Car body shops need a hand-held, gravity-feed paint spray gun with its own cup. The painter mixes paint, sprays door-sized panels for hours, reaches over roofs and under sills, and changes colour several times a day. Washing between colours costs time and solvent. Paints are solvent-borne and water-borne basecoats and clearcoats, and the whole gun is washed in solvent.

The painter must be able to set air, paint and fan width separately, without tools, and turn the fan upright or level. Air must flow before the paint starts and until it has stopped, or the gun spits. Between coats the gun hangs on the booth's rail.

It is a middle-priced tool: cost matters, but a leaking or tiring gun will not sell.

| Item | Target or limit |
|---|---|
| Volume | 8,000 a year |
| Hose connection | G1/4 external thread, ISO 228 |
| Air supply | 2 to 3 bar, 300 l/min of free air |
| Line pressure withstood | 7 bar |
| Mixed paint per fill | at least 600 ml |
| Spraying position | any, including upside down |
| Height with cup | at most 420 mm |
| Mass with empty cup | at most 750 g |
| Finger force, 3 bar, oiled or washed dry | at most 30 N |
| Paint flow | adjustable down to nothing |
| Fan, widest to round jet | at most 3 turns |
| Squeeze on the trigger | 100 N |
| Sideways tug on the hose | 100 N |
| Hanging | from an 8 mm bar, cup full or empty |

## Design

**What the painter's hand has to carry**

600 ml of paint weighs about 660 g, nearly as much as the gun itself, so the cup's place matters more than any detail of the body. The finger works all day against springs and air pressure. The rare loads are a 100 N squeeze and a 100 N tug on the hose.

| Choice | Taken | Alternative | Why it loses |
|---|---|---|---|
| Cup position | leaning back 29° | upright on the same inlet | its 118 mm collar would reach 24 mm ahead of the air cap's horns, and the paint would hang about 75 mm ahead of the handle's middle |
| Paint container | thin liner in an open-based cup | bare vented cup | the vent leaks when tipped, and about 380 cm² needs washing at each colour |
| Body | drilled forging | die casting | drilling opens its pores, and only 3.3 mm of metal parts the fan valve's port from the needle's bore |
| Body | drilled forging | milled from a block | a 120 x 175 x 40 mm block weighs 2.3 kg, over three times the gun |
| Air stem | 6 mm | 8 mm | at 3 bar it adds 6.6 N, or 4.4 N at the finger |
| Stem seal | spring-loaded PTFE, held in the valve body | O-ring on the stem | oiled it would do, but with all oil washed out the finger would need an estimated 27 to 33 N as the air opens |
| Rail hook | behind the handle's foot, so that the gun hangs cup down | on top of the body | its crook would lie 27 mm above the needle and the paint about 130 mm, so a full gun could tip over |

**A cup that needs no vent**

The liner collapses as it empties, because the outer cup has a 56 mm opening in its base. It holds 735 ml brimful; 600 ml stands 18 mm below the rim. Scales on the clear cup let the painter mix in it. Two beads on the lid press the liner against the cup's bore, and a four-start collar clamps the rims. A bayonet joins lid and adapter, with a 0.4 mm click against working loose.

**One trigger, two valves in order**

The trigger hangs from a pivot 19 mm above the needle and 48 mm above the air stem. The finger pulls 72 mm below the pivot. The drive pin stands 0.64 mm ahead of the needle's collar, so the trigger turns 1.9° before paint moves. By then the air valve has opened 48 x tan 1.9° = 1.6 mm. On release the order reverses.

The pull ends at 12°, when the stem has moved 10 mm and meets the floor of its chamber. The needle has then moved 3.4 mm, which draws its tip clear of the 1.3 mm nozzle bore. The fluid knob shortens this stroke to nothing.

Finger force at full pull and 3 bar, washed dry:
- Air stem: spring 0.55 N/mm x 24.5 mm = 13 N, air 0.3 x 28.3 mm² = 8.5 N, drag 8 N at most; 29.5 x 48/72 = 20 N.
- Needle: spring 18 N, packing drag about 4 N; 22 x 19/72 = 6 N.
- Together 26 N.

The needle's drag is an estimate; the stem's is the most that its seal may have when dry. The trigger rubs across the stem's tip, so a bush ahead of the seal and the bore behind it guide the stem over 9 mm at rest.

**Two air streams through one head**

Centre air tears the paint into drops; horn air flattens the cone into a fan. They part at the fan valve: centre air leaves its port ahead of the seat, horn air passes through the seat. Closing the valve therefore leaves the centre air running. Both valve spindles have 2 mm of lift on a 0.75 mm pitch, or 2.7 turns.

A soft gasket and a distribution ring keep the streams apart at the head. The nozzle seats metal to metal on a 90° cone, so the spanner's torque doesn't go into the foam. Loosening the cap ring frees the air cap to turn.

All the air passes a 5 mm cross drilling. At 2 bar, 300 l/min is 1.67 l/s there, or 85 m/s: a velocity head of 0.13 bar.

**Pieces, materials and processes**

| Pieces | Material | Process | What it asks of the shape |
|---|---|---|---|
| Body | aluminium 6061-T6, PTFE coat | drop forged, milled, drilled | parting in the middle plane, draft, 1 mm of stock on boss faces, straight passages |
| Air cap | brass CW617N, chromed | hot forged, turned, drilled | tapering horns; seat and centre hole in one chucking |
| Nozzle, needle, paint socket | stainless 303 | turned; needle ground | seat and thread in line |
| Air stem, pivot and drive pins | stainless 420, hardened | turned; stem ground | grooves for bought clips, a cone of 20° a side at the stem's tip |
| Trigger | stainless 304, 1.5 mm | blanked, pressed, polished | one thickness, holes pierced after forming |
| Rail hook | stainless 304, 2 mm | blanked, bent | one width, bends no tighter inside than the sheet is thick |
| Valve bodies, inlet, rear bushing | brass C360, chromed | turned from bar | thread reliefs, stock hexagons, broached key sockets |
| Fan spindle, packing nut, needle collar, guide bush | brass C360 | turned | relief behind the spindle's head |
| Cap ring, distribution ring, knobs, stop plug, flow spindle, adapter | aluminium 6061-T6, anodised | turned, milled | flutes that an end mill leaves |
| Packing, slip ring | PTFE | turned | plain rings, the packing with a cone |
| Head gasket | polyethylene foam | die cut | webs of 3 mm |
| Springs, cap clip | spring steel 301 | coiled | closed ends on the springs |
| Cup, lid, collar | PP | injection moulded | even walls, draft; a collar thread shallow enough to strip off its core |
| Liner | LDPE | thermoformed | draft, round corners |

At 8,000 a year, dies and moulds for the body, air cap and cup set are spread over 8,000 sets a year; most of the rest comes off bar lathes.

O-rings, PTFE washers, the stem's seal, E-clips, the M6 plug, the M3 knob screw and the 125 micron filter are bought.

**Built from the passages outwards**

1. Plug the cross drilling; fit the inlet, with the rail hook clamped under its hexagon, and the paint socket.
2. Push the stem's seal into the air valve body from the front, lips first, and press the guide bush in after it. Add seat, stem and spring, and screw the valve in. The stem enters from behind, and the cone at its tip opens the seal's lips.
3. Fit the fan and flow valves, then packing, spring, nut and rear bushing.
4. Fit head O-ring, gasket, distribution ring and nozzle.
5. Hang the trigger on its pins; slide in needle and spring; screw on the fluid knob.
6. Clip the air cap into its ring and screw it on.
7. Fit the adapter. Close the cup and twist it on.

**Where it stands against the brief**

| Target | Verdict |
|---|---|
| 8,000 a year, middle price | not costed; dies, moulds and piece costs have to be added up before release |
| G1/4 | met |
| 300 l/min at 2 to 3 bar | to be tested |
| 7 bar | to be tested; even the fan valve's boss, with 1.75 mm of wall round its M12 thread, would see only 0.7 x 12 / (2 x 1.75) = 2.4 MPa, so seals and foam gasket decide |
| 600 ml | met, 735 ml |
| Any position | to be tested, with the liner part empty |
| 420 mm high | met, about 372 mm |
| 750 g | met, about 700 g |
| 30 N at the finger | not shown yet: as long as the stem's seal drags 8 N at most when dry, (13 + 8.5 + 8) x 48/72 + 6 = 26 N at full pull, and the trigger's rub on the stem adds about 0.2 x 29.5 x 15.5/72 = 1.3 N; to be measured, and if it fails, the seal must drag less |
| Paint down to nothing | met: the fluid knob can take up all 3.5 mm of the needle's travel |
| Fan in 3 turns | met, 2.7 |
| 100 N squeeze | to be tested; with the fluid knob shut, 100 x 72/19 = 380 N reaches the needle's brass collar and may mark it; the pin bears only beside its 4.7 mm hole, so the dent must be worked out, or the collar made of hardened steel |
| 100 N hose tug | met; 100 N x 18 mm / 88 mm³ = 20 MPa at the inlet's relief, and the brass yields at 120 MPa or more |
| Hanging | met for hold: the bar fits the 10 mm hook opening, and the gun hangs cup down. Measured along the handle, its weight lies about 140 mm below the bar when empty and (700 x 140 + 660 x 290) / 1360 = 213 mm when full. The hook sees 15 N x 12 mm / 11 mm³ = 16 MPa, against a yield of 205 MPa. Drips are to be tested |
| Washed in solvent | not shown: thinners with xylene, and mineral oil, swell the EPDM O-rings of head, fluid knob and air spindles; these must become FFKM, like the spout's; xylene can swell the head gasket's polyethylene foam too, so it must be soaked in thinner, and changed if it swells |
| Air, paint and fan set separately, without tools | met: a knob for each, and the cap turns by hand once its ring is slackened |

Other trade-offs; those that name a change stay open:
- Paint touches bare aluminium between socket and nozzle, which water-borne paint may attack; the passage must be anodised or sleeved.
- The nozzle's needle seat is drilled, not lapped; if it weeps on test, lapping must be added.
- The collar's thread overlaps by only 0.8 mm, so that it can be stripped from a plain core.
- The packing nut is reached only with needle and drive pin out.
- The fan and flow spindles' O-rings enter their bores over a drill point's step, which could nick them; the step needs a gentle lead-in.
- The stem's seal costs more than an O-ring, and is changed together with the valve body, since the guide bush is pressed in.
- The rail hook stands 19 mm out behind the handle's foot, and a hose coupling over 28 mm across would touch it.

Two trials hold up the release: the finger force has to be measured washed dry, and the gun tried on an 8 mm bar, full and empty, for hold and for drips, before the forging die is cut. The costs, the paint passage, the needle's collar and the seals' materials must be settled by then too.

design.py (build123d, millimetres) builds the pieces and their assembly, and ends with product, the parts list, where each made piece names the folder of its shop programs. Its other words: bodies: what moves as one, the first standing still; joins: how the copies of a body hold; joints: a tree, each at 0 in the pose drawn; after: joints that move first; holds_by: the pair that keeps a setting, or hand, or load; stops: copies that meet at the end of a range; followers: pushed along until they touch; springs: their two ends; order: each copy with the way it comes from, and how far; show: about six seconds of the product at work; stands: false if it is held, hung or bolted down; comes_out: pulls right out; limbs: a latch, tab or flap that bends as part of its piece; carries: the load of its use; yearly: how many are made in a year; spec: the ratings, loads, sizes and flows of such a product; turn: leaves its place by turning; lead: screwed in along its way. Part 1 of 2:

FILE: design.py
"""Gravity-feed spray gun with a liner cup. x runs back along the needle from the air cap's face; heights count from the needle."""
import functools
import math
from typing import NamedTuple

from build123d import *


class Thread(NamedTuple):
    male: bool
    d: float
    pitch: float
    start: float
    end: float
    angle: float = 60


class Round(NamedTuple):
    """A turned shape about z. Stations are (z, d), or (z, d, r) at the end of an arc; grooves and inside recesses are (z, width, root d)."""
    outside: list
    bore: list = []
    grooves: list = []
    threads: list = []
    recesses: list = []


class Port(NamedTuple):
    """Holes on one axis from a mouth: (d, depth, point angle), a thread (d, pitch, depth) and a spot face."""
    mouth: tuple
    way: tuple
    holes: list
    thread: tuple = ()
    spot: float = 0


def sin(a):
    return math.sin(math.radians(a))


def cos(a):
    return math.cos(math.radians(a))


def tan(a):
    return math.tan(math.radians(a))


# Layout
NEEDLE_HEIGHT = 160
HALF = 9                                   # half the body's thickness
HEAD_X, SHOULDER_X, REAR_X = 16, 24, 98    # head face, shoulder behind its thread, rear face
PIVOT_X, PIVOT_Z, DRIVE_X = 61, 19, 57
AIR_X, AIR_Z = 67, -29                     # air valve port
FAN_X, FAN_Y, FAN_Z = 80, -13, -13         # fan valve port
FLOW_X, FLOW_Z = 91, -135.5                # flow valve port
INLET_X, INLET_Z = 113, -138               # air inlet's shoulder, under the rail hook
HEEL_X = 101                               # step in the handle's foot
CUP_X, LEAN = 26.3, 29                     # the cup's axis leaves the needle here and leans back
UNDERSIDE = -17

# Travel
FREE_PLAY, PULL, STROKE, LOST_MOTION, VALVE_LIFT = 3.1, 12, 3.5, 0.6, 2  # the first two in degrees

# Body. Outline rows: x, z and corner radius at the parting, and how far that corner lies in on the flat side
OUTLINE = [(28, UNDERSIDE, 1, 1, 2.4), (28, 6, 3, 1, 0), (39.5, 25.3, 0.6, 0.6, -1.6), (53, 17.8, 1, 0.3, -1.4), (57.5, 24.8, 3, 0.7, -1.1),
           (67, 24.8, 3, -1.1, -1.1), (69.7, 7.3, 12, -1.2, -5), (97, 7.3, 1.5, -1.2, -5), (97, -19, 2, -1.2, -1.3), (121.5, -20.2, 1.5, -1.3, -1.3),
           (122, -31.8, 1, -1.3, -1), (134, -35.2, 1.2, -7, 0.2), (101.5, -39.5, 14, -2.8, 1.5), (114, -85, 90, -7, 0), (120.8, -140, 1, -7, 1.2),
           (79.8, -140, 1, 10.5, 1.2), (85.3, -114, 45, 10.5, 0), (82.8, -90.5, 7, 11.5, 0.9), (59, -90.3, 0.9, 10, 0.8), (89.3, -79.8, 12, 3.9, -1.6),
           (80.3, -37.7, 4, 3.4, 5.4), (66, -37.7, 3, 1.2, 5.4), (66, UNDERSIDE, 4, 1.2, 2.4)]
RAIL_SHEET, RAIL_WIDTH = 2, 17             # the rail hook is a bent strip, clamped between the handle's foot and the air inlet
RAIL_HOOK = [(103, -138), (127, -138, 2), (127, -154, 6.5), (141, -154, 6.5), (141, -141), (139, -141), (139, -152, 4.5), (129, -152, 4.5),
             (129, -136, 4), (103, -136)]   # x, z and corner radius
PAD = [(104, -79, 1, 1, -1), (113, -75.5, 2, -4.5, -2), (119, -102, 120, -6, 0), (122, -139.5, 1, -6, 1), (108, -139.5, 1, 1, 1)]
PAD_HALF = 7.8
RIB_PITCH, RIB_ROUND = 4.7, 2
FRONT_RIBS = (-105, 7, [83.9, 84.0, 83.9, 83.4, 82.6, 81.6])   # first height, radius, crests
BACK_RIBS = (-82, 7.3, [115.6, 116.7, 117.6, 118.5, 119.3, 120.0, 120.6, 121.1, 121.6, 122.0, 122.4])
HEAD = Round([(HEAD_X - 1.8, 0), (HEAD_X - 0.8, 37), (HEAD_X + 0.5, 39), (SHOULDER_X + 2, 39), (SHOULDER_X + 3.6, 35.4, 2.2), (41, 15)])
RING_THREAD, RING_GROOVE, RING_ROOT = 37, 21.2, 35   # M37 x 1, and behind it the groove of the cap ring's O-ring
NOSE = Round([(HEAD_X, RING_THREAD - 1.4), (HEAD_X + 0.7, RING_THREAD), (SHOULDER_X, RING_THREAD)], [], [(RING_GROOVE, 2, RING_ROOT)],
             [Thread(True, RING_THREAD, 1, HEAD_X, RING_GROOVE)])
BOSS_D, BOSS_TOP = 20, 29                  # paint inlet boss
REAR_BOSS_D, FAN_BOSS_D, STOCK = 14, 15.5, 1
WINDOW_X, WINDOW_LENGTH, WINDOW_WIDTH = 60, 15, 11   # room for the drive pin

# Ports and drillings
PORT_D, PORT_CORE, PORT_DEPTH = 12, 11, 7.5   # M12 x 1 for nozzle, valves, inlet and adapter
INLET_STUB, BUSHING_STUB, GLAND_STUB = 14, 12, 10
NOZZLE_SEAT, SEAT_D, PAINT_FLOOR = 26, 10, 14   # the nozzle seats in a 90 degree cone
FINE_PITCH, NEEDLE_PASS = 0.75, 3.6
PACKING_D, PACKING_X, NUT_X, PACKING_MOUTH = 6, 36.3, 46, WINDOW_X - WINDOW_LENGTH / 2 + 2
PAINT_SEAL, SOCKET_SEAL, AIR_SEAL = (6, 10, 1.5), (8, 14, 1.5), (6.4, 11, 1.5)   # PTFE rings: bore, outside, thickness
SQUEEZE = 0.85                             # what is left of a seal's thickness once it is screwed down
TAKE_UP = 0.4                              # left under the shoulders of adapter and air valve, so that their seals take the torque
AIR_SEAT, AIR_FLOOR = 88, 115
FAN_SEAT, FAN_SEAT_D, FLOW_SEAT, FLOW_SEAT_D = 12.4, 4.5, 15.5, 8
DUCT_Y, DUCT_Z, DUCT_D = 3.9, -11.5, 5.5
PIVOT_D, DRIVE_D = 5, 7
RISER_LEAN, LINK_LEAN, PAINT_LEAN, CROSS_LEAN = 5, 40, 12, 20
PLUG_X, PLUG_Z = 119.3, -115.2
PORT_THREAD = (PORT_D, 1, PORT_DEPTH + 1.5)


def up_cup(s):
    return (CUP_X + s * sin(LEAN), 0, s * cos(LEAN))


PORTS = {
    "nozzle": Port((HEAD_X, 0, 0), (1, 0, 0), [(PORT_CORE, NOZZLE_SEAT - HEAD_X, 180), (6, 17.5, 118), (NEEDLE_PASS, 22, 118),
                                               (SEAT_D, NOZZLE_SEAT - HEAD_X, 90)], (PORT_D, 1, 8.5)),
    "needle": Port((REAR_X, 0, 0), (-1, 0, 0), [(9.25, BUSHING_STUB + 3, 118), (8.5, 33, 118)], (10, FINE_PITCH, BUSHING_STUB + 1.5), 15),
    "packing": Port((PACKING_MOUTH, 0, 0), (-1, 0, 0), [(7.25, PACKING_MOUTH - NUT_X, 180), (PACKING_D, PACKING_MOUTH - PACKING_X, 118)],
                    (8, FINE_PITCH, 7.3)),
    "paint": Port(up_cup(BOSS_TOP), (-sin(LEAN), 0, -cos(LEAN)), [(15, BOSS_TOP - PAINT_FLOOR, 180)], (16, 1, 13.5), 21),
    "air": Port((AIR_X, 0, AIR_Z), (1, 0, 0), [(PORT_CORE, AIR_SEAT - AIR_X, 180), (9, AIR_FLOOR - AIR_X, 180)], (PORT_D, 1, GLAND_STUB + 1.5), 15),
    "fan": Port((FAN_X, FAN_Y, FAN_Z), (0, 1, 0), [(PORT_CORE, FAN_SEAT, 180), (FAN_SEAT_D, 18, 118)], PORT_THREAD, 17),
    "pivot": Port((PIVOT_X, -HALF, PIVOT_Z), (0, 1, 0), [(PIVOT_D, 2 * HALF + 1, 118)]),
    "flow": Port((FLOW_X, 0, FLOW_Z), (0, 0, 1), [(PORT_CORE, FLOW_SEAT, 180)], PORT_THREAD),
    "inlet": Port((INLET_X, 0, INLET_Z + RAIL_SHEET), (0, 0, 1), [(PORT_CORE, INLET_STUB + 3 - RAIL_SHEET, 118)],
                  (PORT_D, 1, INLET_STUB + 1.5 - RAIL_SHEET)),
    "cross": Port((PLUG_X, 0, PLUG_Z), (-cos(CROSS_LEAN), 0, -sin(CROSS_LEAN)), [(5, 26, 118)], (6, 1, 7.5), 7),
    "horn duct": Port((HEAD_X, DUCT_Y, DUCT_Z), (1, 0, 0), [(DUCT_D, FAN_X - HEAD_X, 118)]),
    "centre duct": Port((HEAD_X, -DUCT_Y, DUCT_Z), (1, 0, 0), [(DUCT_D, 62, 118)]),
    "riser": Port((FLOW_X, 0, FLOW_Z + FLOW_SEAT), (sin(RISER_LEAN), 0, cos(RISER_LEAN)), [(FLOW_SEAT_D, 90, 118)]),
    "link": Port((FAN_X, FAN_Y, FAN_Z + 2.2), (0, cos(LINK_LEAN), -sin(LINK_LEAN)), [(5, 22, 118)]),
    "paint duct": Port(up_cup(PAINT_FLOOR), (-sin(PAINT_LEAN), 0, -cos(PAINT_LEAN)), [(5, 11.5, 118)]),
}

# Head
FLANGE_X, PILOT = 12, 0.8                  # the nozzle's flange holds the distribution ring on a soft gasket, and its pilot centres it
BAFFLE_D, BAFFLE_BORE, BAFFLE_THICK, STUB_LENGTH, HORN_HOLE = 34, 17.6, 3, 2.5, 4
CHANNEL_WIDTH, CHANNEL_DEPTH, CHANNEL_END, CHANNEL_ANGLE = 8, 2.1, 11, -25
GASKET_D, GASKET_THICK = 35.8, 1.5         # drawn at its free thickness; a third is squeezed out of it
GASKET_HOLES = [(12.6, (0, 0)), (DUCT_D, (-DUCT_Z, DUCT_Y)), (4.6, (-DUCT_Z, -DUCT_Y - 0.3))]   # nozzle, horn stub, centre air
ORIFICE, NOZZLE_AF, NOZZLE_HEX, NOZZLE_END = 1.3, 10, (5.5, 9), NOZZLE_SEAT + 1.9
AIR_HOLES = (8, 7.2, 2)                    # count, circle radius, d
NOZZLE = Round([(0, 2.5), (1.5, 2.5), (NOZZLE_HEX[0], 10), (6.2, 11.4), (NOZZLE_HEX[1], 11.4), (NOZZLE_HEX[1], 18.4), (10.3, 21), (FLANGE_X, 21),
                (FLANGE_X, BAFFLE_BORE - 0.1), (FLANGE_X + PILOT, BAFFLE_BORE - 0.1), (FLANGE_X + PILOT, PORT_D),
                (22.3, PORT_D), (23, SEAT_D + 0.6), (NOZZLE_SEAT - 0.3, SEAT_D + 0.6), (NOZZLE_END, SEAT_D - 2 * (NOZZLE_END - NOZZLE_SEAT))],
               [(0, ORIFICE), (2, ORIFICE), (5.2, 5), (NOZZLE_END, 5)], [(FLANGE_X + PILOT, 3 - PILOT, 10.6)], [Thread(True, PORT_D, 1, FLANGE_X + 3, 23)])
BAFFLE = Round([(0, BAFFLE_D), (BAFFLE_THICK + STUB_LENGTH, BAFFLE_D)], [(0, BAFFLE_BORE), (BAFFLE_THICK + STUB_LENGTH, BAFFLE_BORE)])
CAP_D, CAP_FLANGE, CAP_BACK, CAP_RIM = 33, 9.3, 11, 3.6
CAP_DOME = [(0, 11), (CAP_RIM, CAP_D, 36)]
CAP = Round([*CAP_DOME, (CAP_FLANGE, CAP_D), (CAP_FLANGE, 35.7), (CAP_BACK, 35.7)],
            [(0, 4), (1.2, 4), (4.8, 16), (7.8, 16), (10, 20.4), (10, 31), (CAP_BACK, 31)])
CAP_BLANK = Round([CAP_DOME[0], (4.2, 35.2, 36), (CAP_FLANGE - 1, 37.6), (CAP_BACK, 38), (CAP_BACK + 3.9, 37.5)])
HORN_TIP, HORN_ROOT, HORN_TOP = -8.5, (12.4, 8, 8.6), (13.6, 4.2, 7.2)   # radius of the middle, depth, width
HORN_FEED, JET_ANGLE, JETS, FACE_HOLES = 13.2, 30, [(-1.5, 1.5), (-4.7, 1.3)], [3.6, 5.2]
RING_X, RING_LIP, RING_LENGTH, RING_MOUTH = 7, 1.3, 16.5, 13.9
CAP_RING = Round([(0, 38.8), (0.4, 39.6), (8.5, 42, 28), (RING_LENGTH, 40, 32)],
                 [(0, CAP_D + 0.3), (RING_LIP, CAP_D + 0.3), (RING_LIP, 36), (RING_MOUTH - 0.7, 36), (RING_MOUTH, RING_ROOT + 2.4),
                  (RING_LENGTH - 0.5, RING_ROOT + 2.4), (RING_LENGTH, RING_ROOT + 3)],
                 [], [Thread(False, RING_THREAD, 1, 7, RING_MOUTH)], [(4.1, 1.3, 36.8)])
RING_FLUTES = (3, 20.5, [72 * group + 12 * k for group in range(5) for k in (-1, 0, 1)], 3.5, RING_LENGTH)   # cutter, root radius, angles, from, to
SLIP_RING = Round([(0, 35.9), (1, 35.9)], [(0, CAP_D + 0.1), (1, CAP_D + 0.1)])
CLIP_WIRE, CLIP_R, CLIP_ARC = 1.2, 17.8, 320

# Paint valve
NEEDLE_D, TAIL_D, STOP_X, SPRING_SEAT = 3, 3.6, 125.5, 106   # the tail stands out of the bushing, and is gripped to draw the needle
COLLAR_X, COLLAR_LENGTH, COLLAR_SEAT = DRIVE_X + DRIVE_D / 2 + LOST_MOTION, 10, 3.2
TAIL_X = COLLAR_X + COLLAR_LENGTH          # the collar is pressed against this shoulder
NEEDLE = Round([(0, 0.6), (6.86, NEEDLE_D), (TAIL_X - 6, NEEDLE_D), (TAIL_X - 5, COLLAR_SEAT), (TAIL_X, COLLAR_SEAT), (TAIL_X, TAIL_D),
                (STOP_X - STROKE - 0.5, TAIL_D), (STOP_X - STROKE, TAIL_D - 1)])
NEEDLE_COLLAR = Round([(0, 5.9), (COLLAR_LENGTH - 0.2, 5.9), (COLLAR_LENGTH, 5.5)], [(0, COLLAR_SEAT - 0.02), (COLLAR_LENGTH, COLLAR_SEAT - 0.02)])
PACKING_LENGTH, NUT_LENGTH, NUT_KEY = 3, 6.3, 4   # the nut is screwed home, and its spring wedges the packing's cone onto the needle
PACKING_TIP = (NEEDLE_PASS - PACKING_D) / 2 * tan(31)
PACKING = Round([(PACKING_TIP, NEEDLE_PASS), (0, PACKING_D), (PACKING_LENGTH, PACKING_D)], [(PACKING_TIP, NEEDLE_D - 0.02), (PACKING_LENGTH, NEEDLE_D - 0.02)])
PACKING_SPRING = dict(wire=0.8, outer=5.8, active_coils=4, free_length=9.5, fitted_length=NUT_X - PACKING_X - PACKING_LENGTH, ends="closed")
PACKING_NUT = Round([(0, 6.7), (0.15, 7), (1.5, 7), (2, 8), (NUT_LENGTH - 0.5, 8), (NUT_LENGTH, 7)], [(0, NUT_KEY), (NUT_LENGTH, NUT_KEY)],
                    [], [Thread(True, 8, FINE_PITCH, 1.5, NUT_LENGTH)])
BUSHING_D, BUSHING_LAND, BUSHING_LENGTH = 10.9, 6, 17
BUSHING_KEY, BUSHING_HEX, KEY_PLAY = 6, (-BUSHING_STUB, 2), 0.04   # collar and spring pass through its hexagon socket
BUSHING = Round([(-BUSHING_STUB, 9), (0.5 - BUSHING_STUB, 10), (0, 10), (0, BUSHING_D), (BUSHING_LAND - 0.45, BUSHING_D), (BUSHING_LAND, 10),
                 (BUSHING_LENGTH - 0.5, 10), (BUSHING_LENGTH, 9)],
                [(-BUSHING_STUB, BUSHING_KEY), (BUSHING_HEX[1] - 0.3, BUSHING_KEY), (BUSHING_HEX[1], 7), (BUSHING_LENGTH - 0.8, 7), (BUSHING_LENGTH, 7.6)],
                [(-1.3, 1.3, 9), (BUSHING_LAND, 1.3, 9)],
                [Thread(True, 10, FINE_PITCH, -BUSHING_STUB, -1.3), Thread(True, 10, FINE_PITCH, BUSHING_LAND + 1.3, BUSHING_LENGTH)])
KNOB_X, KNOB_LENGTH, KNOB_SKIRT = REAR_X + BUSHING_LAND, 22.5, STROKE + 0.7
FLUID_KNOB = Round([(0, 12.6), (1.4, 14.6), (5, 14.6), (13, 15.3, 90), (KNOB_LENGTH, 14, 70)],
                   [(0, 11), (KNOB_SKIRT, 11), (KNOB_SKIRT, 9.25), (KNOB_LENGTH, 9.25)], [(4.2, 0.8, 13.6)],
                   [Thread(False, 10, FINE_PITCH, KNOB_SKIRT, KNOB_LENGTH)])
FLUID_FLUTES = (2.5, 7.1, [90 * group + 20 * k for group in range(4) for k in (-1, 0, 1)], 7, KNOB_LENGTH)
STOP_NOSE, STOP_FLOOR, DRAG_ROOT = SPRING_SEAT - KNOB_X - KNOB_LENGTH, STOP_X - KNOB_X - KNOB_LENGTH, 5.5
STOP_PLUG = Round([(STOP_NOSE, 6.2), (STOP_NOSE + 0.3, 6.8), (-6, 6.8), (-6, 9), (-5.5, 10), (0, 10), (0, 13.4), (2, 13), (3, 11, 1.2)],
                  [(STOP_NOSE, TAIL_D + 0.3), (STOP_FLOOR, TAIL_D + 0.3)],
                  [(-1.3, 1.3, 9), (STOP_NOSE + 1.2, 1.3, DRAG_ROOT)], [Thread(True, 10, FINE_PITCH, -6, -1.3)])
NEEDLE_SPRING = dict(wire=0.8, outer=5.7, active_coils=26, free_length=47, fitted_length=SPRING_SEAT - TAIL_X, ends="closed")

# Trigger
SHEET, TRIGGER_X, TRIGGER_HALF, TRIGGER_CORNER = 1.5, 44, 11, 4.5
TOE_Z, TOE_R, TOE_ANGLE = -66, 15, 74
WEB_TOP = UNDERSIDE - 1.6                  # clear of the forging: the drive pin stops the trigger in the milled window
TRIGGER_SIDE = [(30, WEB_TOP, 0.5), (48.2, WEB_TOP, 3.5), (48.2, 1, 12), (57.3, 25.2, 5), (67.6, 24.2, 5), (63.8, -3, 12), (58.8, -11, 10),
                (52.6, -36, 90), (49.3, -79.6, 11), (30, -83.5, 0.5)]
NOTCH_WIDTH, NOTCH_Z, PIN_PLAY, PIN_GRIP = 5.5, -26.5, 0.1, 2 * TRIGGER_HALF + 0.4
NEEDLE_HOLE = Port((-DRIVE_D / 2, 0, TRIGGER_HALF), (1, 0, 0), [(4.7, DRIVE_D + 1, 118)])
DRIVE_FLAT, DRIVE_TURN = 2.9, 7            # a flat on the drive pin, in a D-shaped eye of the right cheek, keeps its hole on the needle
DRIVE_FLAT_FROM, EYE_R = 2 * TRIGGER_HALF - SHEET - 0.3, (DRIVE_D + PIN_PLAY) / 2
DRIVE_EYE = [(DRIVE_X + u * cos(DRIVE_TURN) + v * sin(DRIVE_TURN), v * cos(DRIVE_TURN) - u * sin(DRIVE_TURN), r)
             for u, v, r in ((-EYE_R, -EYE_R, 3.5), (DRIVE_FLAT + PIN_PLAY, -EYE_R, 1.5), (DRIVE_FLAT + PIN_PLAY, EYE_R, 1.5), (-EYE_R, EYE_R, 3.5))]


def pin(d, head, groove):
    outside = [(-2.2, head - 0.6), (-1.9, head), (0, head), (0, d - 0.08), (PIN_GRIP + 1.9, d - 0.08), (PIN_GRIP + 2.2, d - 0.68)]
    return Round(outside, [], [(PIN_GRIP, 0.8, groove)])


PIVOT_PIN, DRIVE_PIN = pin(PIVOT_D, 9, 4), pin(DRIVE_D, 10.4, 5)

# Air valve
GLAND_AF, GLAND_HEX, STEM_D, STEM_TIP_R = 12, (-8.2, -2.2), 6, 6
GLAND_END = AIR_SEAT - AIR_SEAL[2] * SQUEEZE - AIR_X
STEM_SEAL, SEAL_BACK = (STEM_D - 0.08, 8.9, 2.4), -1.5   # spring-loaded PTFE seal: bore, outside, length; and the shoulder behind it
GUIDE_END = GLAND_HEX[0] - 1.5             # a pressed-in bush holds the seal, and guides the stem close to the trigger
GUIDE_LENGTH = SEAL_BACK - STEM_SEAL[2] - GUIDE_END
GUIDE_BUSH = Round([(0, 8.1), (0.4, STEM_SEAL[1] + 0.02), (GUIDE_LENGTH - 0.3, STEM_SEAL[1] + 0.02), (GUIDE_LENGTH, 8.4)],
                   [(0, STEM_D), (GUIDE_LENGTH, STEM_D)])
THROAT_D, LEAD_FOOT = 6.8, 8.8
GLAND = Round([(GLAND_HEX[0], 11.6), (GLAND_HEX[0] + 0.6, 13.4), (GLAND_HEX[1], 13.4), (-1.3, 14.5), (-TAKE_UP, 14.5), (-TAKE_UP, PORT_D),
               (GLAND_STUB - 0.6, PORT_D), (GLAND_STUB, 10.8), (GLAND_END, 10.8)],
              [(GLAND_HEX[0], STEM_SEAL[1]), (SEAL_BACK, STEM_SEAL[1]), (SEAL_BACK, STEM_D), (LEAD_FOOT, STEM_D), (LEAD_FOOT + 1.5, THROAT_D),
               (GLAND_END, THROAT_D)],
              [(-TAKE_UP, 1.6 + TAKE_UP, 10.6), (GLAND_STUB, 7, 8.4)], [Thread(True, PORT_D, 1, 1.6, GLAND_STUB)])
GLAND_PORT = Port((-4.2, 0, FAN_X - AIR_X), (1, 0, 0), [(4.5, 9, 118)])
STEM_X = TRIGGER_X + SHEET
STEM_SEAT = AIR_SEAT - STEM_X
STEM_LIFT = round((PIVOT_Z - AIR_Z) * tan(PULL) - (PIVOT_X - STEM_X - STEM_TIP_R) * (1 / cos(PULL) - 1), 1)

STEM_NECK, STEM_END = 21, AIR_FLOOR - STEM_LIFT - STEM_X   # the stem's tail meets the floor of its chamber and ends the trigger's pull
AIR_STEM = Round([(0, 0), (0.51, 4.8, STEM_TIP_R), (2.1, STEM_D - 0.06), (STEM_SEAT - 0.25, STEM_D - 0.06), (STEM_SEAT + 0.5, 7.4), (STEM_SEAT + 2.5, 7.4),
                  (STEM_SEAT + 2.5, 5.4), (STEM_END - 0.7, 5.4), (STEM_END, 4)], [],
                 [(STEM_NECK, STEM_SEAT - STEM_NECK - 0.5, 3.5)])
AIR_SPRING = dict(wire=0.7, outer=7.2, active_coils=14, free_length=39, fitted_length=AIR_FLOOR - AIR_SEAT - 2.5, ends="closed")

# Fan and flow valves
VALVE_AF, VALVE_LENGTH, SPINDLE_D, SPINDLE_GROOVE, SPINDLE_ROOT = 14, 13, 6.74, 10.5, 5.2
VALVE_TURN = 360 * VALVE_LIFT / FINE_PITCH

VALVE_BODY = Round([(0, 10.6), (0.7, PORT_D), (PORT_DEPTH, PORT_D), (PORT_DEPTH, 14.4), (PORT_DEPTH + 0.6, 16.4),
                    (VALVE_LENGTH - 0.8, 16.4), (VALVE_LENGTH, 13.6)],
                   [(0, 7.25), (8.3, 7.25), (8.45, 6.8), (VALVE_LENGTH, 6.8)], [(PORT_DEPTH - 1.6, 1.6, 10.6)],
                   [Thread(True, PORT_D, 1, 0, PORT_DEPTH - 1.6), Thread(False, 8, FINE_PITCH, 0, 8)])


def spindle(seat, seat_d, head, tail):
    """A cone that meets its seat after VALVE_LIFT, a head that stops on the valve body, a fine M8 thread and an O-ring groove."""
    touch = PORT_DEPTH + VALVE_LIFT - seat
    outside = [(touch - 0.8, seat_d - 1.6), (touch + (head - seat_d) / 2, head), (0, head), (0, 8), (5.3, 8), (5.9, SPINDLE_D), *tail]
    return Round(outside, [], [(0, 1.3, 7), (SPINDLE_GROOVE, 1.3, SPINDLE_ROOT)], [Thread(True, 8, FINE_PITCH, 1.3, 5.9)])


FAN_END, SCREW_DEPTH = 17.7, 4.8           # the screw's hole ends short of the O-ring groove
TONGUE, TONGUE_PLAY, TONGUE_DEPTH, TONGUE_SLOT = 5.3, 0.06, 2.2, 10
FAN_SPINDLE = spindle(FAN_SEAT, FAN_SEAT_D, 8.8, [(FAN_END, SPINDLE_D)])
SCREW_HOLE = Port((0, 0, FAN_END), (0, 0, -1), [(2.5, SCREW_DEPTH + 0.9, 118)], (3, 0.5, SCREW_DEPTH))
FAN_KNOB_Y, FAN_KNOB_LENGTH, FAN_DISH = -11.5, 14.5, 0.7
FAN_WEB = FAN_END - TONGUE_DEPTH - PORT_DEPTH + FAN_KNOB_Y - FAN_Y
FAN_KNOB = Round([(0, 19.2), (0.4, 20), (FAN_KNOB_LENGTH - 1.3, 20), (FAN_KNOB_LENGTH - 0.7, 18.8), (FAN_KNOB_LENGTH, 14.5)],
                 [(0, 17), (FAN_WEB, 17), (FAN_WEB, 3.6), (FAN_KNOB_LENGTH - FAN_DISH - 1.35, 3.6), (FAN_KNOB_LENGTH - FAN_DISH, 6.3),
                  (FAN_KNOB_LENGTH - FAN_DISH, 11.5), (FAN_KNOB_LENGTH, 13.5)], [(6, 0.9, 19)])
FAN_FLUTES = (3, 9.55, range(0, 360, 30), 0, FAN_KNOB_LENGTH - 2.5)
FLOW_SHOULDER, FLOW_END, FLOW_KNOB_LENGTH = 19.5, 27.5, 12.5
FLOW_SPINDLE = spindle(FLOW_SEAT, FLOW_SEAT_D, 9.4, [(FLOW_SHOULDER, SPINDLE_D), (FLOW_SHOULDER, 6.06), (FLOW_END - 0.5, 6.06), (FLOW_END, 5.4)])
FLOW_KNOB = Round([(0, 10.6), (1.2, 12.6), (6, 13, 60), (FLOW_KNOB_LENGTH - 1.2, 12.4, 50), (FLOW_KNOB_LENGTH, 10.4)], [(0, 6), (9, 6)])
FLOW_FLUTES = (2.5, 6.05, range(0, 360, 24), 0, FLOW_KNOB_LENGTH)
INLET_AF, G14_D, G14_PITCH = 15, 13.16, 25.4 / 19   # G1/4 (ISO 228) with a 60 degree seat for the hose nipple
AIR_INLET = Round([(-INLET_STUB, 10.6), (0.7 - INLET_STUB, PORT_D), (0, PORT_D), (0, 15.4), (0.6, 17.5), (5, 17.5), (5.8, 14.6), (5.8, 14),
                   (10.5, 14), (10.5, G14_D), (20.6, G14_D), (21.5, 11.3)],
                  [(-INLET_STUB, 7.5), (19.8, 7.5), (21.5, 9.46)], [(-1.6, 1.6, 10.6), (10.5, 2, 11.2)],
                  [Thread(True, PORT_D, 1, -INLET_STUB, -1.6), Thread(True, G14_D, G14_PITCH, 12.5, 21.5, 55)])

# Paint inlet and adapter, with levels along the cup's axis
SOCKET_TOP, SOCKET_FLOOR, SOCKET_KEY, SOCKET_STUB, ADAPTER_STUB = 6.1, -9.5, 6, 12, 12.8
SOCKET_END = PAINT_FLOOR + SOCKET_SEAL[2] * SQUEEZE - BOSS_TOP
SOCKET = Round([(SOCKET_END, 14.6), (-SOCKET_STUB, 14.6), (0.7 - SOCKET_STUB, 16), (0, 16), (0, 19), (SOCKET_TOP - 0.3, 19), (SOCKET_TOP, 18.4)],
               [(SOCKET_END, SOCKET_KEY), (SOCKET_FLOOR, SOCKET_KEY), (SOCKET_FLOOR, PORT_CORE), (SOCKET_TOP, PORT_CORE)], [(-1.6, 1.6, 14.6)],
               [Thread(True, 16, 1, -SOCKET_STUB, -1.6), Thread(False, PORT_D, 1, SOCKET_TOP + TAKE_UP - ADAPTER_STUB - 1.6, SOCKET_TOP)])
ADAPTER_LEVEL, ADAPTER_D, LUG_LEVEL, ADAPTER_TOP = BOSS_TOP + SOCKET_TOP + TAKE_UP, 18, 36, 43
LUG_D, LUG_WIDTH, LUG_ROOT, HUB_D, SPOUT_D, SPOUT_LENGTH, SPOUT_GROOVE = 27.4, 13, 3, 22.5, 14, 11, ADAPTER_TOP - 5
ADAPTER_AF, ADAPTER_FLATS = 16, (14, 24.5)
DETENT_D, DETENT_DEPTH, DETENT_HEIGHT = 5, 0.4, 2     # a notch in the rim of each lug, under the lid's hook
DETENT_FLUTES = (DETENT_D, LUG_D / 2 - DETENT_DEPTH, (0, 180), LUG_LEVEL, ADAPTER_TOP)
ADAPTER_END = SOCKET_FLOOR + PAINT_SEAL[2] * SQUEEZE - SOCKET_TOP - TAKE_UP
ADAPTER = Round([(ADAPTER_END, 10.6), (-ADAPTER_STUB, 10.6), (0.7 - ADAPTER_STUB, PORT_D), (0, PORT_D), (0, ADAPTER_D), (LUG_LEVEL, ADAPTER_D),
                 (LUG_LEVEL, LUG_D), (ADAPTER_TOP, LUG_D)],
                [(ADAPTER_END, 6.5), (ADAPTER_TOP - 14, 6.5), (ADAPTER_TOP - 12, SPOUT_D), (ADAPTER_TOP - 0.5, SPOUT_D), (ADAPTER_TOP, SPOUT_D + 1)],
                [(-1.6, 1.6, 10.6)], [Thread(True, PORT_D, 1, -ADAPTER_STUB, -1.6)], [(SPOUT_GROOVE, 2, SPOUT_D + 2.2)])

# Cup; its pieces count from the rim of the outer cup
RIM_LEVEL, CUP_TWIST, SCALE_TWIST = 102, -30, -42
CUP_HEIGHT, CUP_R, BASE_R, BASE_ROUND = 117, 50, 44.3, 4
WALL, VENT_D, BAND_R, BAND_BORE, BAND_HEIGHT, BAND_TAPER, RIM_ROUND = 1.3, 56, 53, 51, 7, 0.05, 0.6
COLLAR_R, COLLAR_WALL, COLLAR_TOP, COLLAR_FOOT, COLLAR_BORE = 57.5, 2.5, 10.5, -6.4, 49
STARTS, LEAD, THREAD_CREST, THREAD_Z = 4, 12, 1.1, 1.7   # a buttress thread that bears all round
LOAD_FLANK, BACK_FLANK, CUP_ARC, COLLAR_ARC = 0.25, 0.4, 150, 84
THREAD_R, THREAD_DEPTH, THREAD_PLAY = COLLAR_R - COLLAR_WALL, 0.92, 0.12   # as deep as lets the collar strip off its core
COLLAR_THREAD_Z = THREAD_Z + LEAD * (CUP_ARC - COLLAR_ARC) / 720 + THREAD_CREST + LOAD_FLANK * (THREAD_DEPTH - THREAD_PLAY)
COLLAR_TURN = (CUP_ARC + COLLAR_ARC) / 2 + 10
SCALES, SCALE_FROM, SCALE_TO, PART_ML = (-150, -120, -90, -60, 0, 60, 90), 23, 108, 100   # one pattern of ticks for all scales
MARK, MARK_DEPTH = 0.6, 0.3
FILM, LINER_R, LINER_STEP, LINER_BASE_R, LINER_HEIGHT = 0.3, 48.1, 9.3, 42.4, 114
LID_TOP = ADAPTER_LEVEL + ADAPTER_TOP - RIM_LEVEL   # the lid's shoulder on the adapter
LID_FACE, LID_KNEE, NECK_FOOT, SKIRT = -FILM - WALL, (22.5, -14.5), -18, 6
SPOUT_R, SPOUT_TIP, NECK_R, NECK_WALL = SPOUT_D / 2 - 0.08, LID_TOP - SPOUT_LENGTH, 9.5, 2.3
LID_OUTSIDE = [(SPOUT_R - 0.5, SPOUT_TIP), (SPOUT_R, SPOUT_TIP + 1.5), (SPOUT_R, LID_TOP, 0.5), (NECK_R, LID_TOP), (NECK_R, NECK_FOOT, 1.5),
               LID_KNEE, (COLLAR_BORE - 1.5, LID_FACE - 1), (COLLAR_BORE - 1.3, LID_FACE), (BAND_R, LID_FACE)]
SKIRT_R, LEDGE_R = BAND_BORE - FILM - 0.05, 45.7
BEADS, BEAD_HEIGHT, BEAD_WIDTH = (2, 4.5), 0.25, 1.6   # they press the liner against the cup's bore, and are drawn 0.2 into it
LID_SKIRT = [(BAND_R, -FILM), (SKIRT_R + BEAD_HEIGHT, -FILM), (SKIRT_R, 0.5),
             *((SKIRT_R - BAND_TAPER * z + BEAD_HEIGHT * (k == 0), z + k * BEAD_WIDTH / 2) for z in BEADS for k in (-1, 0, 1)),
             (SKIRT_R - BAND_TAPER * SKIRT - 0.2, SKIRT), (SKIRT_R - 1.5, SKIRT), (SKIRT_R - 1.6, 0)]
LID_INSIDE = [(LEDGE_R, 0), (LEDGE_R - 0.1, LID_FACE - 0.6), (LID_KNEE[0] - 0.5, LID_KNEE[1] + 1.5), (NECK_R - NECK_WALL, LID_KNEE[1] - 1.1),
              (NECK_R - NECK_WALL - 0.3, LID_TOP + 3), (SPOUT_R - NECK_WALL, LID_TOP + 1), (SPOUT_R - NECK_WALL - 0.15, SPOUT_TIP)]
HOOK_WIDTH, HOOK_THICK, HOOK_PLAY, HOOK_R, BARB_R, BARB_HEIGHT = 6, 2, 0.25, LUG_D / 2 + 0.3, 12, 2.8
CATCH = LID_TOP - ADAPTER_TOP + LUG_LEVEL - HOOK_PLAY
FENCE_R, FENCE_THICK, FENCE_LENGTH, FENCE_END = 10.8, 2.4, 9, LID_TOP - 3.5   # beside each hook; it meets the lug's flank and ends the twist
TWIST = 180 - math.degrees(math.asin(LUG_WIDTH / LUG_D) + math.acos(2 * FENCE_R / LUG_D))
COLLAR_RIBS, RIB_WIDTH, RIB_HEIGHT = 16, 4, 1.2


def turned(shape):
    """Revolves a Round, with its grooves; a female thread stands at its major diameter."""
    out = shape.outside
    inner = shape.bore or [(out[0][0], 0)]
    closing = [(out[-1][0], 0), (inner[-1][0], 0)] if inner[-1][0] < out[-1][0] else []
    ring = [*out, *closing, *inner[::-1], out[0]]
    with BuildPart() as part:
        with BuildSketch(Plane.XZ):
            with BuildLine():
                for a, b in zip(ring, ring[1:]):
                    if len(b) > 2:
                        RadiusArc((a[1] / 2, a[0]), (b[1] / 2, b[0]), -b[2])
                    elif a[:2] != b:
                        Line((a[1] / 2, a[0]), (b[1] / 2, b[0]))
            make_face()
            for z, width, d in shape.grooves:
                with Locations((d / 2, z)):
                    Rectangle(5, width, align=Align.MIN, mode=Mode.SUBTRACT)
            for z, width, d in shape.recesses + [(t.start, t.end - t.start, t.d) for t in shape.threads if not t.male]:
                with Locations((0, z)):
                    Rectangle(d / 2, width, align=Align.MIN, mode=Mode.SUBTRACT)
        revolve(axis=Axis.Z)
    return part.part


def drilled(port):
    """The room that a port's tools take."""
    with BuildPart() as room:
        with BuildSketch(Plane.XZ):
            for d, depth, angle in port.holes + ([(port.thread[0], port.thread[2], 180)] if port.thread else []):
                Polygon((0, -1), (d / 2, -1), (d / 2, depth), (0, depth + d / 2 * tan(90 - angle / 2)), align=None)
            if port.spot:
                Rectangle(port.spot / 2, 4, align=(Align.MIN, Align.MAX))
        revolve(axis=Axis.Z)
    return Plane(port.mouth, z_dir=port.way).location * room.part


def slab(rows, half):
    """A forged plate about y = 0: drafted at the parting, and rounding in to its flat sides."""
    sections = []
    for a in (0, 25, 50, 70):
        t, f, points = sin(a) / sin(70), (1 - cos(a)) / (1 - cos(70)), []
        for x, z, r, *inward in rows:
            dx, dz = (min(max(v, -0.5), 0.5) * (t - f) + v * f for v in inward)
            points.append((x + dx, t * half, z + dz))
        sections.append(rounded(points, [row[2] for row in rows]))
    side = Solid.make_loft(sections)
    return side.fuse(side.mirror(Plane.XZ))


def rounded(points, radii):
    """A closed wire through the corners, each rounded by its own radius."""
    corners, arcs = [Vector(p) for p in points], []
    for before, at, after, r in zip(corners[-1:] + corners, corners, corners[1:] + corners[:1], radii):
        u, v = (before - at).normalized(), (after - at).normalized()
        half = u.get_angle(v) / 2
        arcs.append(Edge.make_three_point_arc(at + u * (r / tan(half)), at + (u + v).normalized() * (r / sin(half) - r), at + v * (r / tan(half))))
    return Wire([e for a, b in zip(arcs, arcs[1:] + arcs[:1]) for e in (a, Edge.make_line(a @ 1, b @ 0))])


def cut_flutes(cutter, root, angles, start, end):
    with Locations(*[Rot(0, 0, a) * Pos(root + cutter / 2, 0, start) for a in angles]):
        Cylinder(cutter / 2, end - start, align=ON_END, mode=Mode.SUBTRACT)


def cut_flats(count, across, start, end, turn=0):
    with Locations(*[Rot(0, 0, turn + 360 * k / count) * Pos(across / 2, 0, start) for k in range(count)]):
        Box(5, 20, end - start, align=(Align.MIN, Align.CENTER, Align.MIN), mode=Mode.SUBTRACT)


ON_END = (Align.CENTER, Align.CENTER, Align.MIN)
ALONG_X = Rot(0, 90, 0)
CUP_AXIS = Pos(CUP_X, 0, 0) * Rot(0, LEAN, 0)


def stock_boss(d, start, end):
    """A round boss whose end is a flat cone, for draft; the cone is faced off."""
    return turned(Round([(start, d), (end + STOCK / 2, d), (end + STOCK, d - 1, 0.6), (end + STOCK + d / 30, 0)]))


@functools.cache
def body_forging():
    with BuildPart() as ribs:
        for (first, r, crests), way in ((FRONT_RIBS, 1), (BACK_RIBS, -1)):
            with Locations(*[Pos(x + way * r, 0, first - k * RIB_PITCH) * Rot(0, 0, 90 - 90 * way) for k, x in enumerate(crests)]):
                Torus(r - RIB_ROUND, RIB_ROUND)
    with BuildPart() as forging:
        add(slab(OUTLINE, HALF))
        add([slab(PAD, PAD_HALF), ALONG_X * turned(HEAD), ALONG_X * stock_boss(REAR_BOSS_D, REAR_X - 8, REAR_X)])
        add([CUP_AXIS * stock_boss(BOSS_D, 8, BOSS_TOP), ribs.part])
        with Locations(Plane((FAN_X, 1 - HALF, FAN_Z), z_dir=(0, -1, 0))):
            Cone(FAN_BOSS_D / 2 + 0.3, FAN_BOSS_D / 2, 1 - HALF - FAN_Y + STOCK, align=ON_END)
    return forging.part


@functools.cache
def make_body():
    with BuildPart() as cuts:
        with Locations((HEAD_X - 3, 0, 0)):
            Cylinder(22, SHOULDER_X - HEAD_X + 3, rotation=(0, 90, 0), align=ON_END)
        add(ALONG_X * turned(NOSE), mode=Mode.SUBTRACT)
        with Locations((HEEL_X - 15, 0, FLOW_Z - 5), (HEEL_X + 14, 0, INLET_Z + RAIL_SHEET - 5)):
            Box(30, 30, 10)
        with BuildSketch(Plane.XZ):
            with Locations((WINDOW_X, 0)):
                SlotOverall(WINDOW_LENGTH, WINDOW_WIDTH)
        extrude(amount=HALF + 1, both=True)
        add([drilled(port) for port in PORTS.values()])
    with BuildPart() as body:
        add(body_forging())
        add(cuts.part, mode=Mode.SUBTRACT)
    return body.part


def make_nozzle():
    with BuildPart() as nozzle:
        add(turned(NOZZLE))
        cut_flats(6, NOZZLE_AF, *NOZZLE_HEX)
        with PolarLocations(AIR_HOLES[1], AIR_HOLES[0]):
            Cylinder(AIR_HOLES[2] / 2, FLANGE_X + PILOT, align=ON_END, mode=Mode.SUBTRACT)
    return nozzle.part


def make_distribution_ring():
    """Centre air runs along the channel in its back to the nozzle; horn air goes through the stub, which also keeps it from turning."""
    back = Plane.XY.offset(BAFFLE_THICK)
    with BuildPart() as ring:
        add(turned(BAFFLE))
        split(bisect_by=back, keep=Keep.BOTTOM)
        with Locations((-DUCT_Z, DUCT_Y)):
            Cylinder(DUCT_D / 2 - 0.03, BAFFLE.outside[-1][0], align=ON_END)
            Cylinder(HORN_HOLE / 2, 20, mode=Mode.SUBTRACT)
        with BuildSketch(back):
            with PolarLocations(CHANNEL_END / 2, 1, CHANNEL_ANGLE):
                SlotCenterToCenter(CHANNEL_END, CHANNEL_WIDTH)
        extrude(amount=-CHANNEL_DEPTH, mode=Mode.SUBTRACT)
    return ring.part


def make_head_gasket():
    with BuildPart() as gasket:
        with BuildSketch():
            Circle(GASKET_D / 2)
            for d, at in GASKET_HOLES:
                with Locations(at):
                    Circle(d / 2, mode=Mode.SUBTRACT)
        extrude(amount=GASKET_THICK)
    return gasket.part


def horn():
    with BuildPart() as part:
        for z, (r, depth, width) in ((CAP_RIM + 1, HORN_ROOT), (HORN_TIP, HORN_TOP)):
            with BuildSketch(Plane.XY.offset(z)):
                with Locations((0, r)):
                    RectangleRounded(width, depth, 1.5)
        loft()
        fillet(part.edges().group_by(Axis.Z)[0], 0.6)
    return part.part


def cap_holes():
    """Horn feeds, horn jets and the face holes that keep the horns clean."""
    for side in (1, -1):
        yield Port((0, side * HORN_FEED, CAP_BACK), (0, 0, -1), [(3, 16.3, 118)])
        for z, d in JETS:
            yield Port((0, side * (HORN_FEED - 5 * cos(JET_ANGLE)), z - 5 * sin(JET_ANGLE)), (0, side * cos(JET_ANGLE), sin(JET_ANGLE)), [(d, 4.6, 118)])
        for r in FACE_HOLES:
            yield Port((0, side * r, 0), (0, 0, 1), [(0.7, 3.6, 118)])


def horned(shape):
    with BuildPart() as part:
        add([turned(shape), horn(), Rot(0, 0, 180) * horn()])
    return part.part


def cap_forging():
    return horned(CAP_BLANK)


def make_air_cap():
    with BuildPart() as cap:
        add(horned(CAP))
        add([drilled(hole) for hole in cap_holes()], mode=Mode.SUBTRACT)
    return cap.part

def make_cap_ring():
    with BuildPart() as ring:
        add(turned(CAP_RING))
        cut_flutes(*RING_FLUTES)
    return ring.part


def make_slip_ring():
    return turned(SLIP_RING)


def make_cap_clip():
    with BuildPart() as clip:
        Torus(CLIP_R, CLIP_WIRE / 2, major_angle=CLIP_ARC, align=None)
    return clip.part


def make_needle():
    return turned(NEEDLE)

def make_needle_collar():
    return turned(NEEDLE_COLLAR)


def make_packing():
    return turned(PACKING)


def with_socket(shape, key, start, end):
    """A turned shape with a broached socket for a hexagon key."""
    with BuildPart() as part:
        add(turned(shape))
        with BuildSketch(Plane.XY.offset(start)):
            RegularPolygon((key + KEY_PLAY) / 2, 6, major_radius=False)
        extrude(amount=end - start, mode=Mode.SUBTRACT)
    return part.part


def make_packing_nut():
    return with_socket(PACKING_NUT, NUT_KEY, 0, NUT_LENGTH)


def make_rear_bushing():
    return with_socket(BUSHING, BUSHING_KEY, *BUSHING_HEX)


def make_fluid_knob():
    with BuildPart() as knob:
        add(turned(FLUID_KNOB))
        cut_flutes(*FLUID_FLUTES)
    return knob.part


def make_stop_plug():
    return turned(STOP_PLUG)


def coil(spring):
    outer, length = spring["outer"], spring["fitted_length"]
    inner = outer - 2 * spring["wire"]
    return turned(Round([(0, outer), (length, outer)], [(0, inner), (length, inner)]))


def make_needle_spring():
    return coil(NEEDLE_SPRING)


def make_packing_spring():
    return coil(PACKING_SPRING)


def make_air_spring():
    return coil(AIR_SPRING)


def trigger_form(inset, depth=30, past=0):
    """The channel's outside (inset 0) or inside (inset SHEET), straight above and curled into the toe below."""
    with BuildPart() as form:
        with BuildSketch(Plane.XY.offset(TOE_Z)) as section:
            with Locations((TRIGGER_X + inset, 0)):
                Rectangle(depth - inset, 2 * (TRIGGER_HALF - inset), align=(Align.MIN, Align.CENTER))
            fillet(section.vertices().group_by(Axis.X)[0], TRIGGER_CORNER - inset)
        extrude(amount=95 + past)
        revolve(section.sketch.faces(), Axis((TRIGGER_X - TOE_R, 0, TOE_Z), (0, 1, 0)), TOE_ANGLE + past)
    return form.part


def make_trigger():
    with BuildPart() as trigger:
        add(trigger_form(0))
        add(trigger_form(SHEET, 31, 1), mode=Mode.SUBTRACT)
        with BuildSketch(Plane.XZ):
            add(Face(rounded([p[:2] for p in TRIGGER_SIDE], [p[2] for p in TRIGGER_SIDE])))
            with Locations((PIVOT_X, PIVOT_Z)):
                Circle((PIVOT_D + PIN_PLAY) / 2, mode=Mode.SUBTRACT)
        extrude(amount=TRIGGER_HALF + 1, both=True, mode=Mode.INTERSECT)
        with BuildSketch(Plane.XZ):
            with Locations((DRIVE_X, 0)):
                Circle(EYE_R)
        extrude(amount=TRIGGER_HALF, mode=Mode.SUBTRACT)
        with BuildSketch(Plane.XZ):
            add(Face(rounded([p[:2] for p in DRIVE_EYE], [p[2] for p in DRIVE_EYE])))
        extrude(amount=-TRIGGER_HALF, mode=Mode.SUBTRACT)
        with BuildSketch(Plane.YZ.offset(TRIGGER_X)):
            with Locations((0, UNDERSIDE)):
                SlotOverall(2 * (UNDERSIDE - NOTCH_Z), NOTCH_WIDTH, rotation=90)
        extrude(amount=2 * SHEET, both=True, mode=Mode.SUBTRACT)
    return trigger.part


def make_pivot_pin():
    return turned(PIVOT_PIN)


def make_drive_pin():
    with BuildPart() as part:
        add(turned(DRIVE_PIN))
        add(drilled(NEEDLE_HOLE), mode=Mode.SUBTRACT)
        cut_flats(1, 2 * DRIVE_FLAT, DRIVE_FLAT_FROM, DRIVE_PIN.outside[-1][0])
    return part.part


def make_air_valve_body():
    with BuildPart() as gland:
        add(turned(GLAND))
        cut_flats(6, GLAND_AF, *GLAND_HEX)
        add(drilled(GLAND_PORT), mode=Mode.SUBTRACT)
    return gland.part


def make_air_stem():
    return turned(AIR_STEM)


def make_guide_bush():
    return turned(GUIDE_BUSH)


def from_hexagon(shape, across):
    with BuildPart() as part:
        add(turned(shape))
        cut_flats(6, across, -10, 30, 30)
    return part.part


def make_valve_body():
    return from_hexagon(VALVE_BODY, VALVE_AF)


def make_air_inlet():
    return from_hexagon(AIR_INLET, INLET_AF)


def make_rail_hook():
    with BuildPart() as hook:
        with BuildSketch(Plane.XZ.offset(-RAIL_WIDTH / 2)) as strip:
            Polygon(*[row[:2] for row in RAIL_HOOK], align=None)
            for x, z, corner in (row for row in RAIL_HOOK if len(row) > 2):
                fillet(strip.vertices().sort_by_distance((x, z, 0))[0], corner)
        extrude(amount=RAIL_WIDTH)
        # round the corners of the lip and of the tab
        fillet(hook.edges().filter_by(Axis.X).group_by(Axis.Z)[2] + hook.edges().filter_by(Axis.Z).group_by(Axis.X)[0], 4)
        with Locations((INLET_X, 0, INLET_Z)):
            Cylinder(PORT_D / 2 + 0.1, 10, mode=Mode.SUBTRACT)
    return hook.part


def make_fan_spindle():
    with BuildPart() as part:
        add(turned(FAN_SPINDLE))
        add(drilled(SCREW_HOLE), mode=Mode.SUBTRACT)
        cut_flats(2, TONGUE - TONGUE_PLAY, FAN_END - TONGUE_DEPTH - 0.2, FAN_END, 90)
    return part.part


def make_fan_knob():
    with BuildPart() as knob:
        add(turned(FAN_KNOB))
        cut_flutes(*FAN_FLUTES)
        with BuildSketch(Plane.XY.offset(FAN_WEB)):
            SlotOverall(TONGUE_SLOT, TONGUE)
        extrude(amount=TONGUE_DEPTH, mode=Mode.SUBTRACT)
    return knob.part


def make_flow_spindle():
    return turned(FLOW_SPINDLE)


def make_flow_knob():
    with BuildPart() as knob:
        add(turned(FLOW_KNOB))
        cut_flutes(*FLOW_FLUTES)
    return knob.part


def make_paint_socket():
    return with_socket(SOCKET, SOCKET_KEY, SOCKET_END, SOCKET_FLOOR)


def lug_outline():
    with BuildSketch() as outline:
        Circle(HUB_D / 2)
        Rectangle(LUG_D + 2, LUG_WIDTH)
        fillet([v for v in outline.vertices() if abs(v.X) < HUB_D / 2 - 0.1], LUG_ROOT)
    return outline.sketch


def make_adapter():
    with BuildPart() as adapter:
        add(turned(ADAPTER))
        cut_flats(4, ADAPTER_AF, *ADAPTER_FLATS, 45)
        with BuildSketch(Plane.XY.offset(LUG_LEVEL)):
            Circle(LUG_D)
            add(lug_outline(), mode=Mode.SUBTRACT)
        extrude(amount=ADAPTER_TOP - LUG_LEVEL, mode=Mode.SUBTRACT)
        cut_flutes(*DETENT_FLUTES)
    return adapter.part


def spun(rows):
    """Revolves an outline of (r, z) or (r, z, corner radius)."""
    with BuildPart() as part:
        with BuildSketch(Plane.XZ) as outline:
            Polygon(*[row[:2] for row in rows], align=None)
            for r, z, corner in (row for row in rows if len(row) > 2):
                fillet(outline.vertices().sort_by_distance((r, z, 0))[0], corner)
        revolve(axis=Axis.Z)
    return part.part


def thread_starts(root, crest, z, arc):
    """The short turns of the cup's thread, standing out or in from a root radius; the steep flanks bear."""
    way = 1 if crest > root else -1
    with BuildPart() as turn:
        with BuildLine():
            Helix(LEAD, LEAD * arc / 360, root, center=(0, 0, z))
        with BuildSketch(Plane.XZ):
            foot, half = root - way * 0.5, THREAD_CREST / 2
            below, above = (half + abs(crest - foot) * slope for slope in (BACK_FLANK, LOAD_FLANK)[::way])
            Polygon((foot, z - below), (crest, z - half), (crest, z + half), (foot, z + above), align=None)
        sweep(is_frenet=True)
    return [Rot(0, 0, 360 * k / STARTS - arc / 2) * turn.part for k in range(STARTS)]


def cup_wall(inset, past=0):
    return [(CUP_R - inset, BAND_HEIGHT + 3 - inset / 2), (BASE_R - inset, CUP_HEIGHT - inset, BASE_ROUND - inset), (VENT_D / 2 - past, CUP_HEIGHT - inset)]


def level(ml):
    """Where so much paint stands in the liner."""
    floor, taper = LINER_BASE_R - FILM, (LINER_R - LINER_BASE_R) / (LINER_HEIGHT - LINER_STEP)
    return LINER_HEIGHT - FILM - ((floor ** 3 + 3000 * ml * taper / math.pi) ** (1 / 3) - floor) / taper


def scale_marks():
    """One mixing scale: a spine, a long tick with its leader for each part of paint, and short ticks for 10, 20 and 30% of thinner."""
    with BuildSketch() as marks:
        with Locations((0, SCALE_FROM)):
            Rectangle(MARK, SCALE_TO - SCALE_FROM, align=(Align.CENTER, Align.MIN))
        with Locations((0, SCALE_FROM), (0, SCALE_TO)):
            Rectangle(3, MARK)
        for parts in range(1, 6):
            z, rise = level(parts * PART_ML), 1.6 * parts
            line = [(-5.5, z), (1, z), (4, z + rise), (8.5, z + rise)]
            Polygon(*[(y + 0.2, h - MARK / 2) for y, h in line], *[(y - 0.2, h + MARK / 2) for y, h in line[::-1]], align=None)
            with Locations(*[(0, level(parts * PART_ML * (1 + n / 10))) for n in (1, 2, 3) if n * parts < 10]):
                Rectangle(2.6, MARK)
    return marks.sketch


@functools.cache
def make_cup():
    taper = math.degrees(math.atan((CUP_R - BASE_R) / (CUP_HEIGHT - BAND_HEIGHT - 3)))
    on_wall = Pos(CUP_R + (BAND_HEIGHT + 3) * tan(taper), 0, 0) * Rot(0, -taper, 0) * Plane.YZ.location * scale_marks()
    with BuildPart() as marks:
        for a in SCALES:  # sunk along the way that their quarter of the mould opens
            extrude(Rot(0, 0, a) * on_wall, amount=3, dir=(cos(90 * round(a / 90)), sin(90 * round(a / 90)), 0), both=True)
        add(spun([(0, BAND_HEIGHT + 3), *cup_wall(MARK_DEPTH, VENT_D / 2)]), mode=Mode.SUBTRACT)
    with BuildPart() as cup:
        add(spun([(BAND_BORE, 0, RIM_ROUND), (BAND_R, 0), (BAND_R, BAND_HEIGHT + 1.3), *cup_wall(0), *cup_wall(WALL)[::-1],
                  (BAND_BORE - BAND_TAPER * BAND_HEIGHT, BAND_HEIGHT)]))
        add(thread_starts(BAND_R, THREAD_R - THREAD_PLAY, THREAD_Z, CUP_ARC))
        add(marks.part, mode=Mode.SUBTRACT)
    return cup.part


def liner_wall(inset):
    mouth = BAND_HEIGHT - 0.3
    return [(BAND_R, -inset), (BAND_BORE - inset * (1 - BAND_TAPER), -inset, RIM_ROUND + inset),
            (BAND_BORE - BAND_TAPER * mouth - inset, mouth - inset / 3, 1.5 - inset), (LINER_R - inset, LINER_STEP - inset / 3, 1.5 + inset),
            (LINER_BASE_R - inset, LINER_HEIGHT - inset, 6 - inset), (0, LINER_HEIGHT - inset)]


def make_liner():
    return spun(liner_wall(0) + liner_wall(FILM)[::-1])
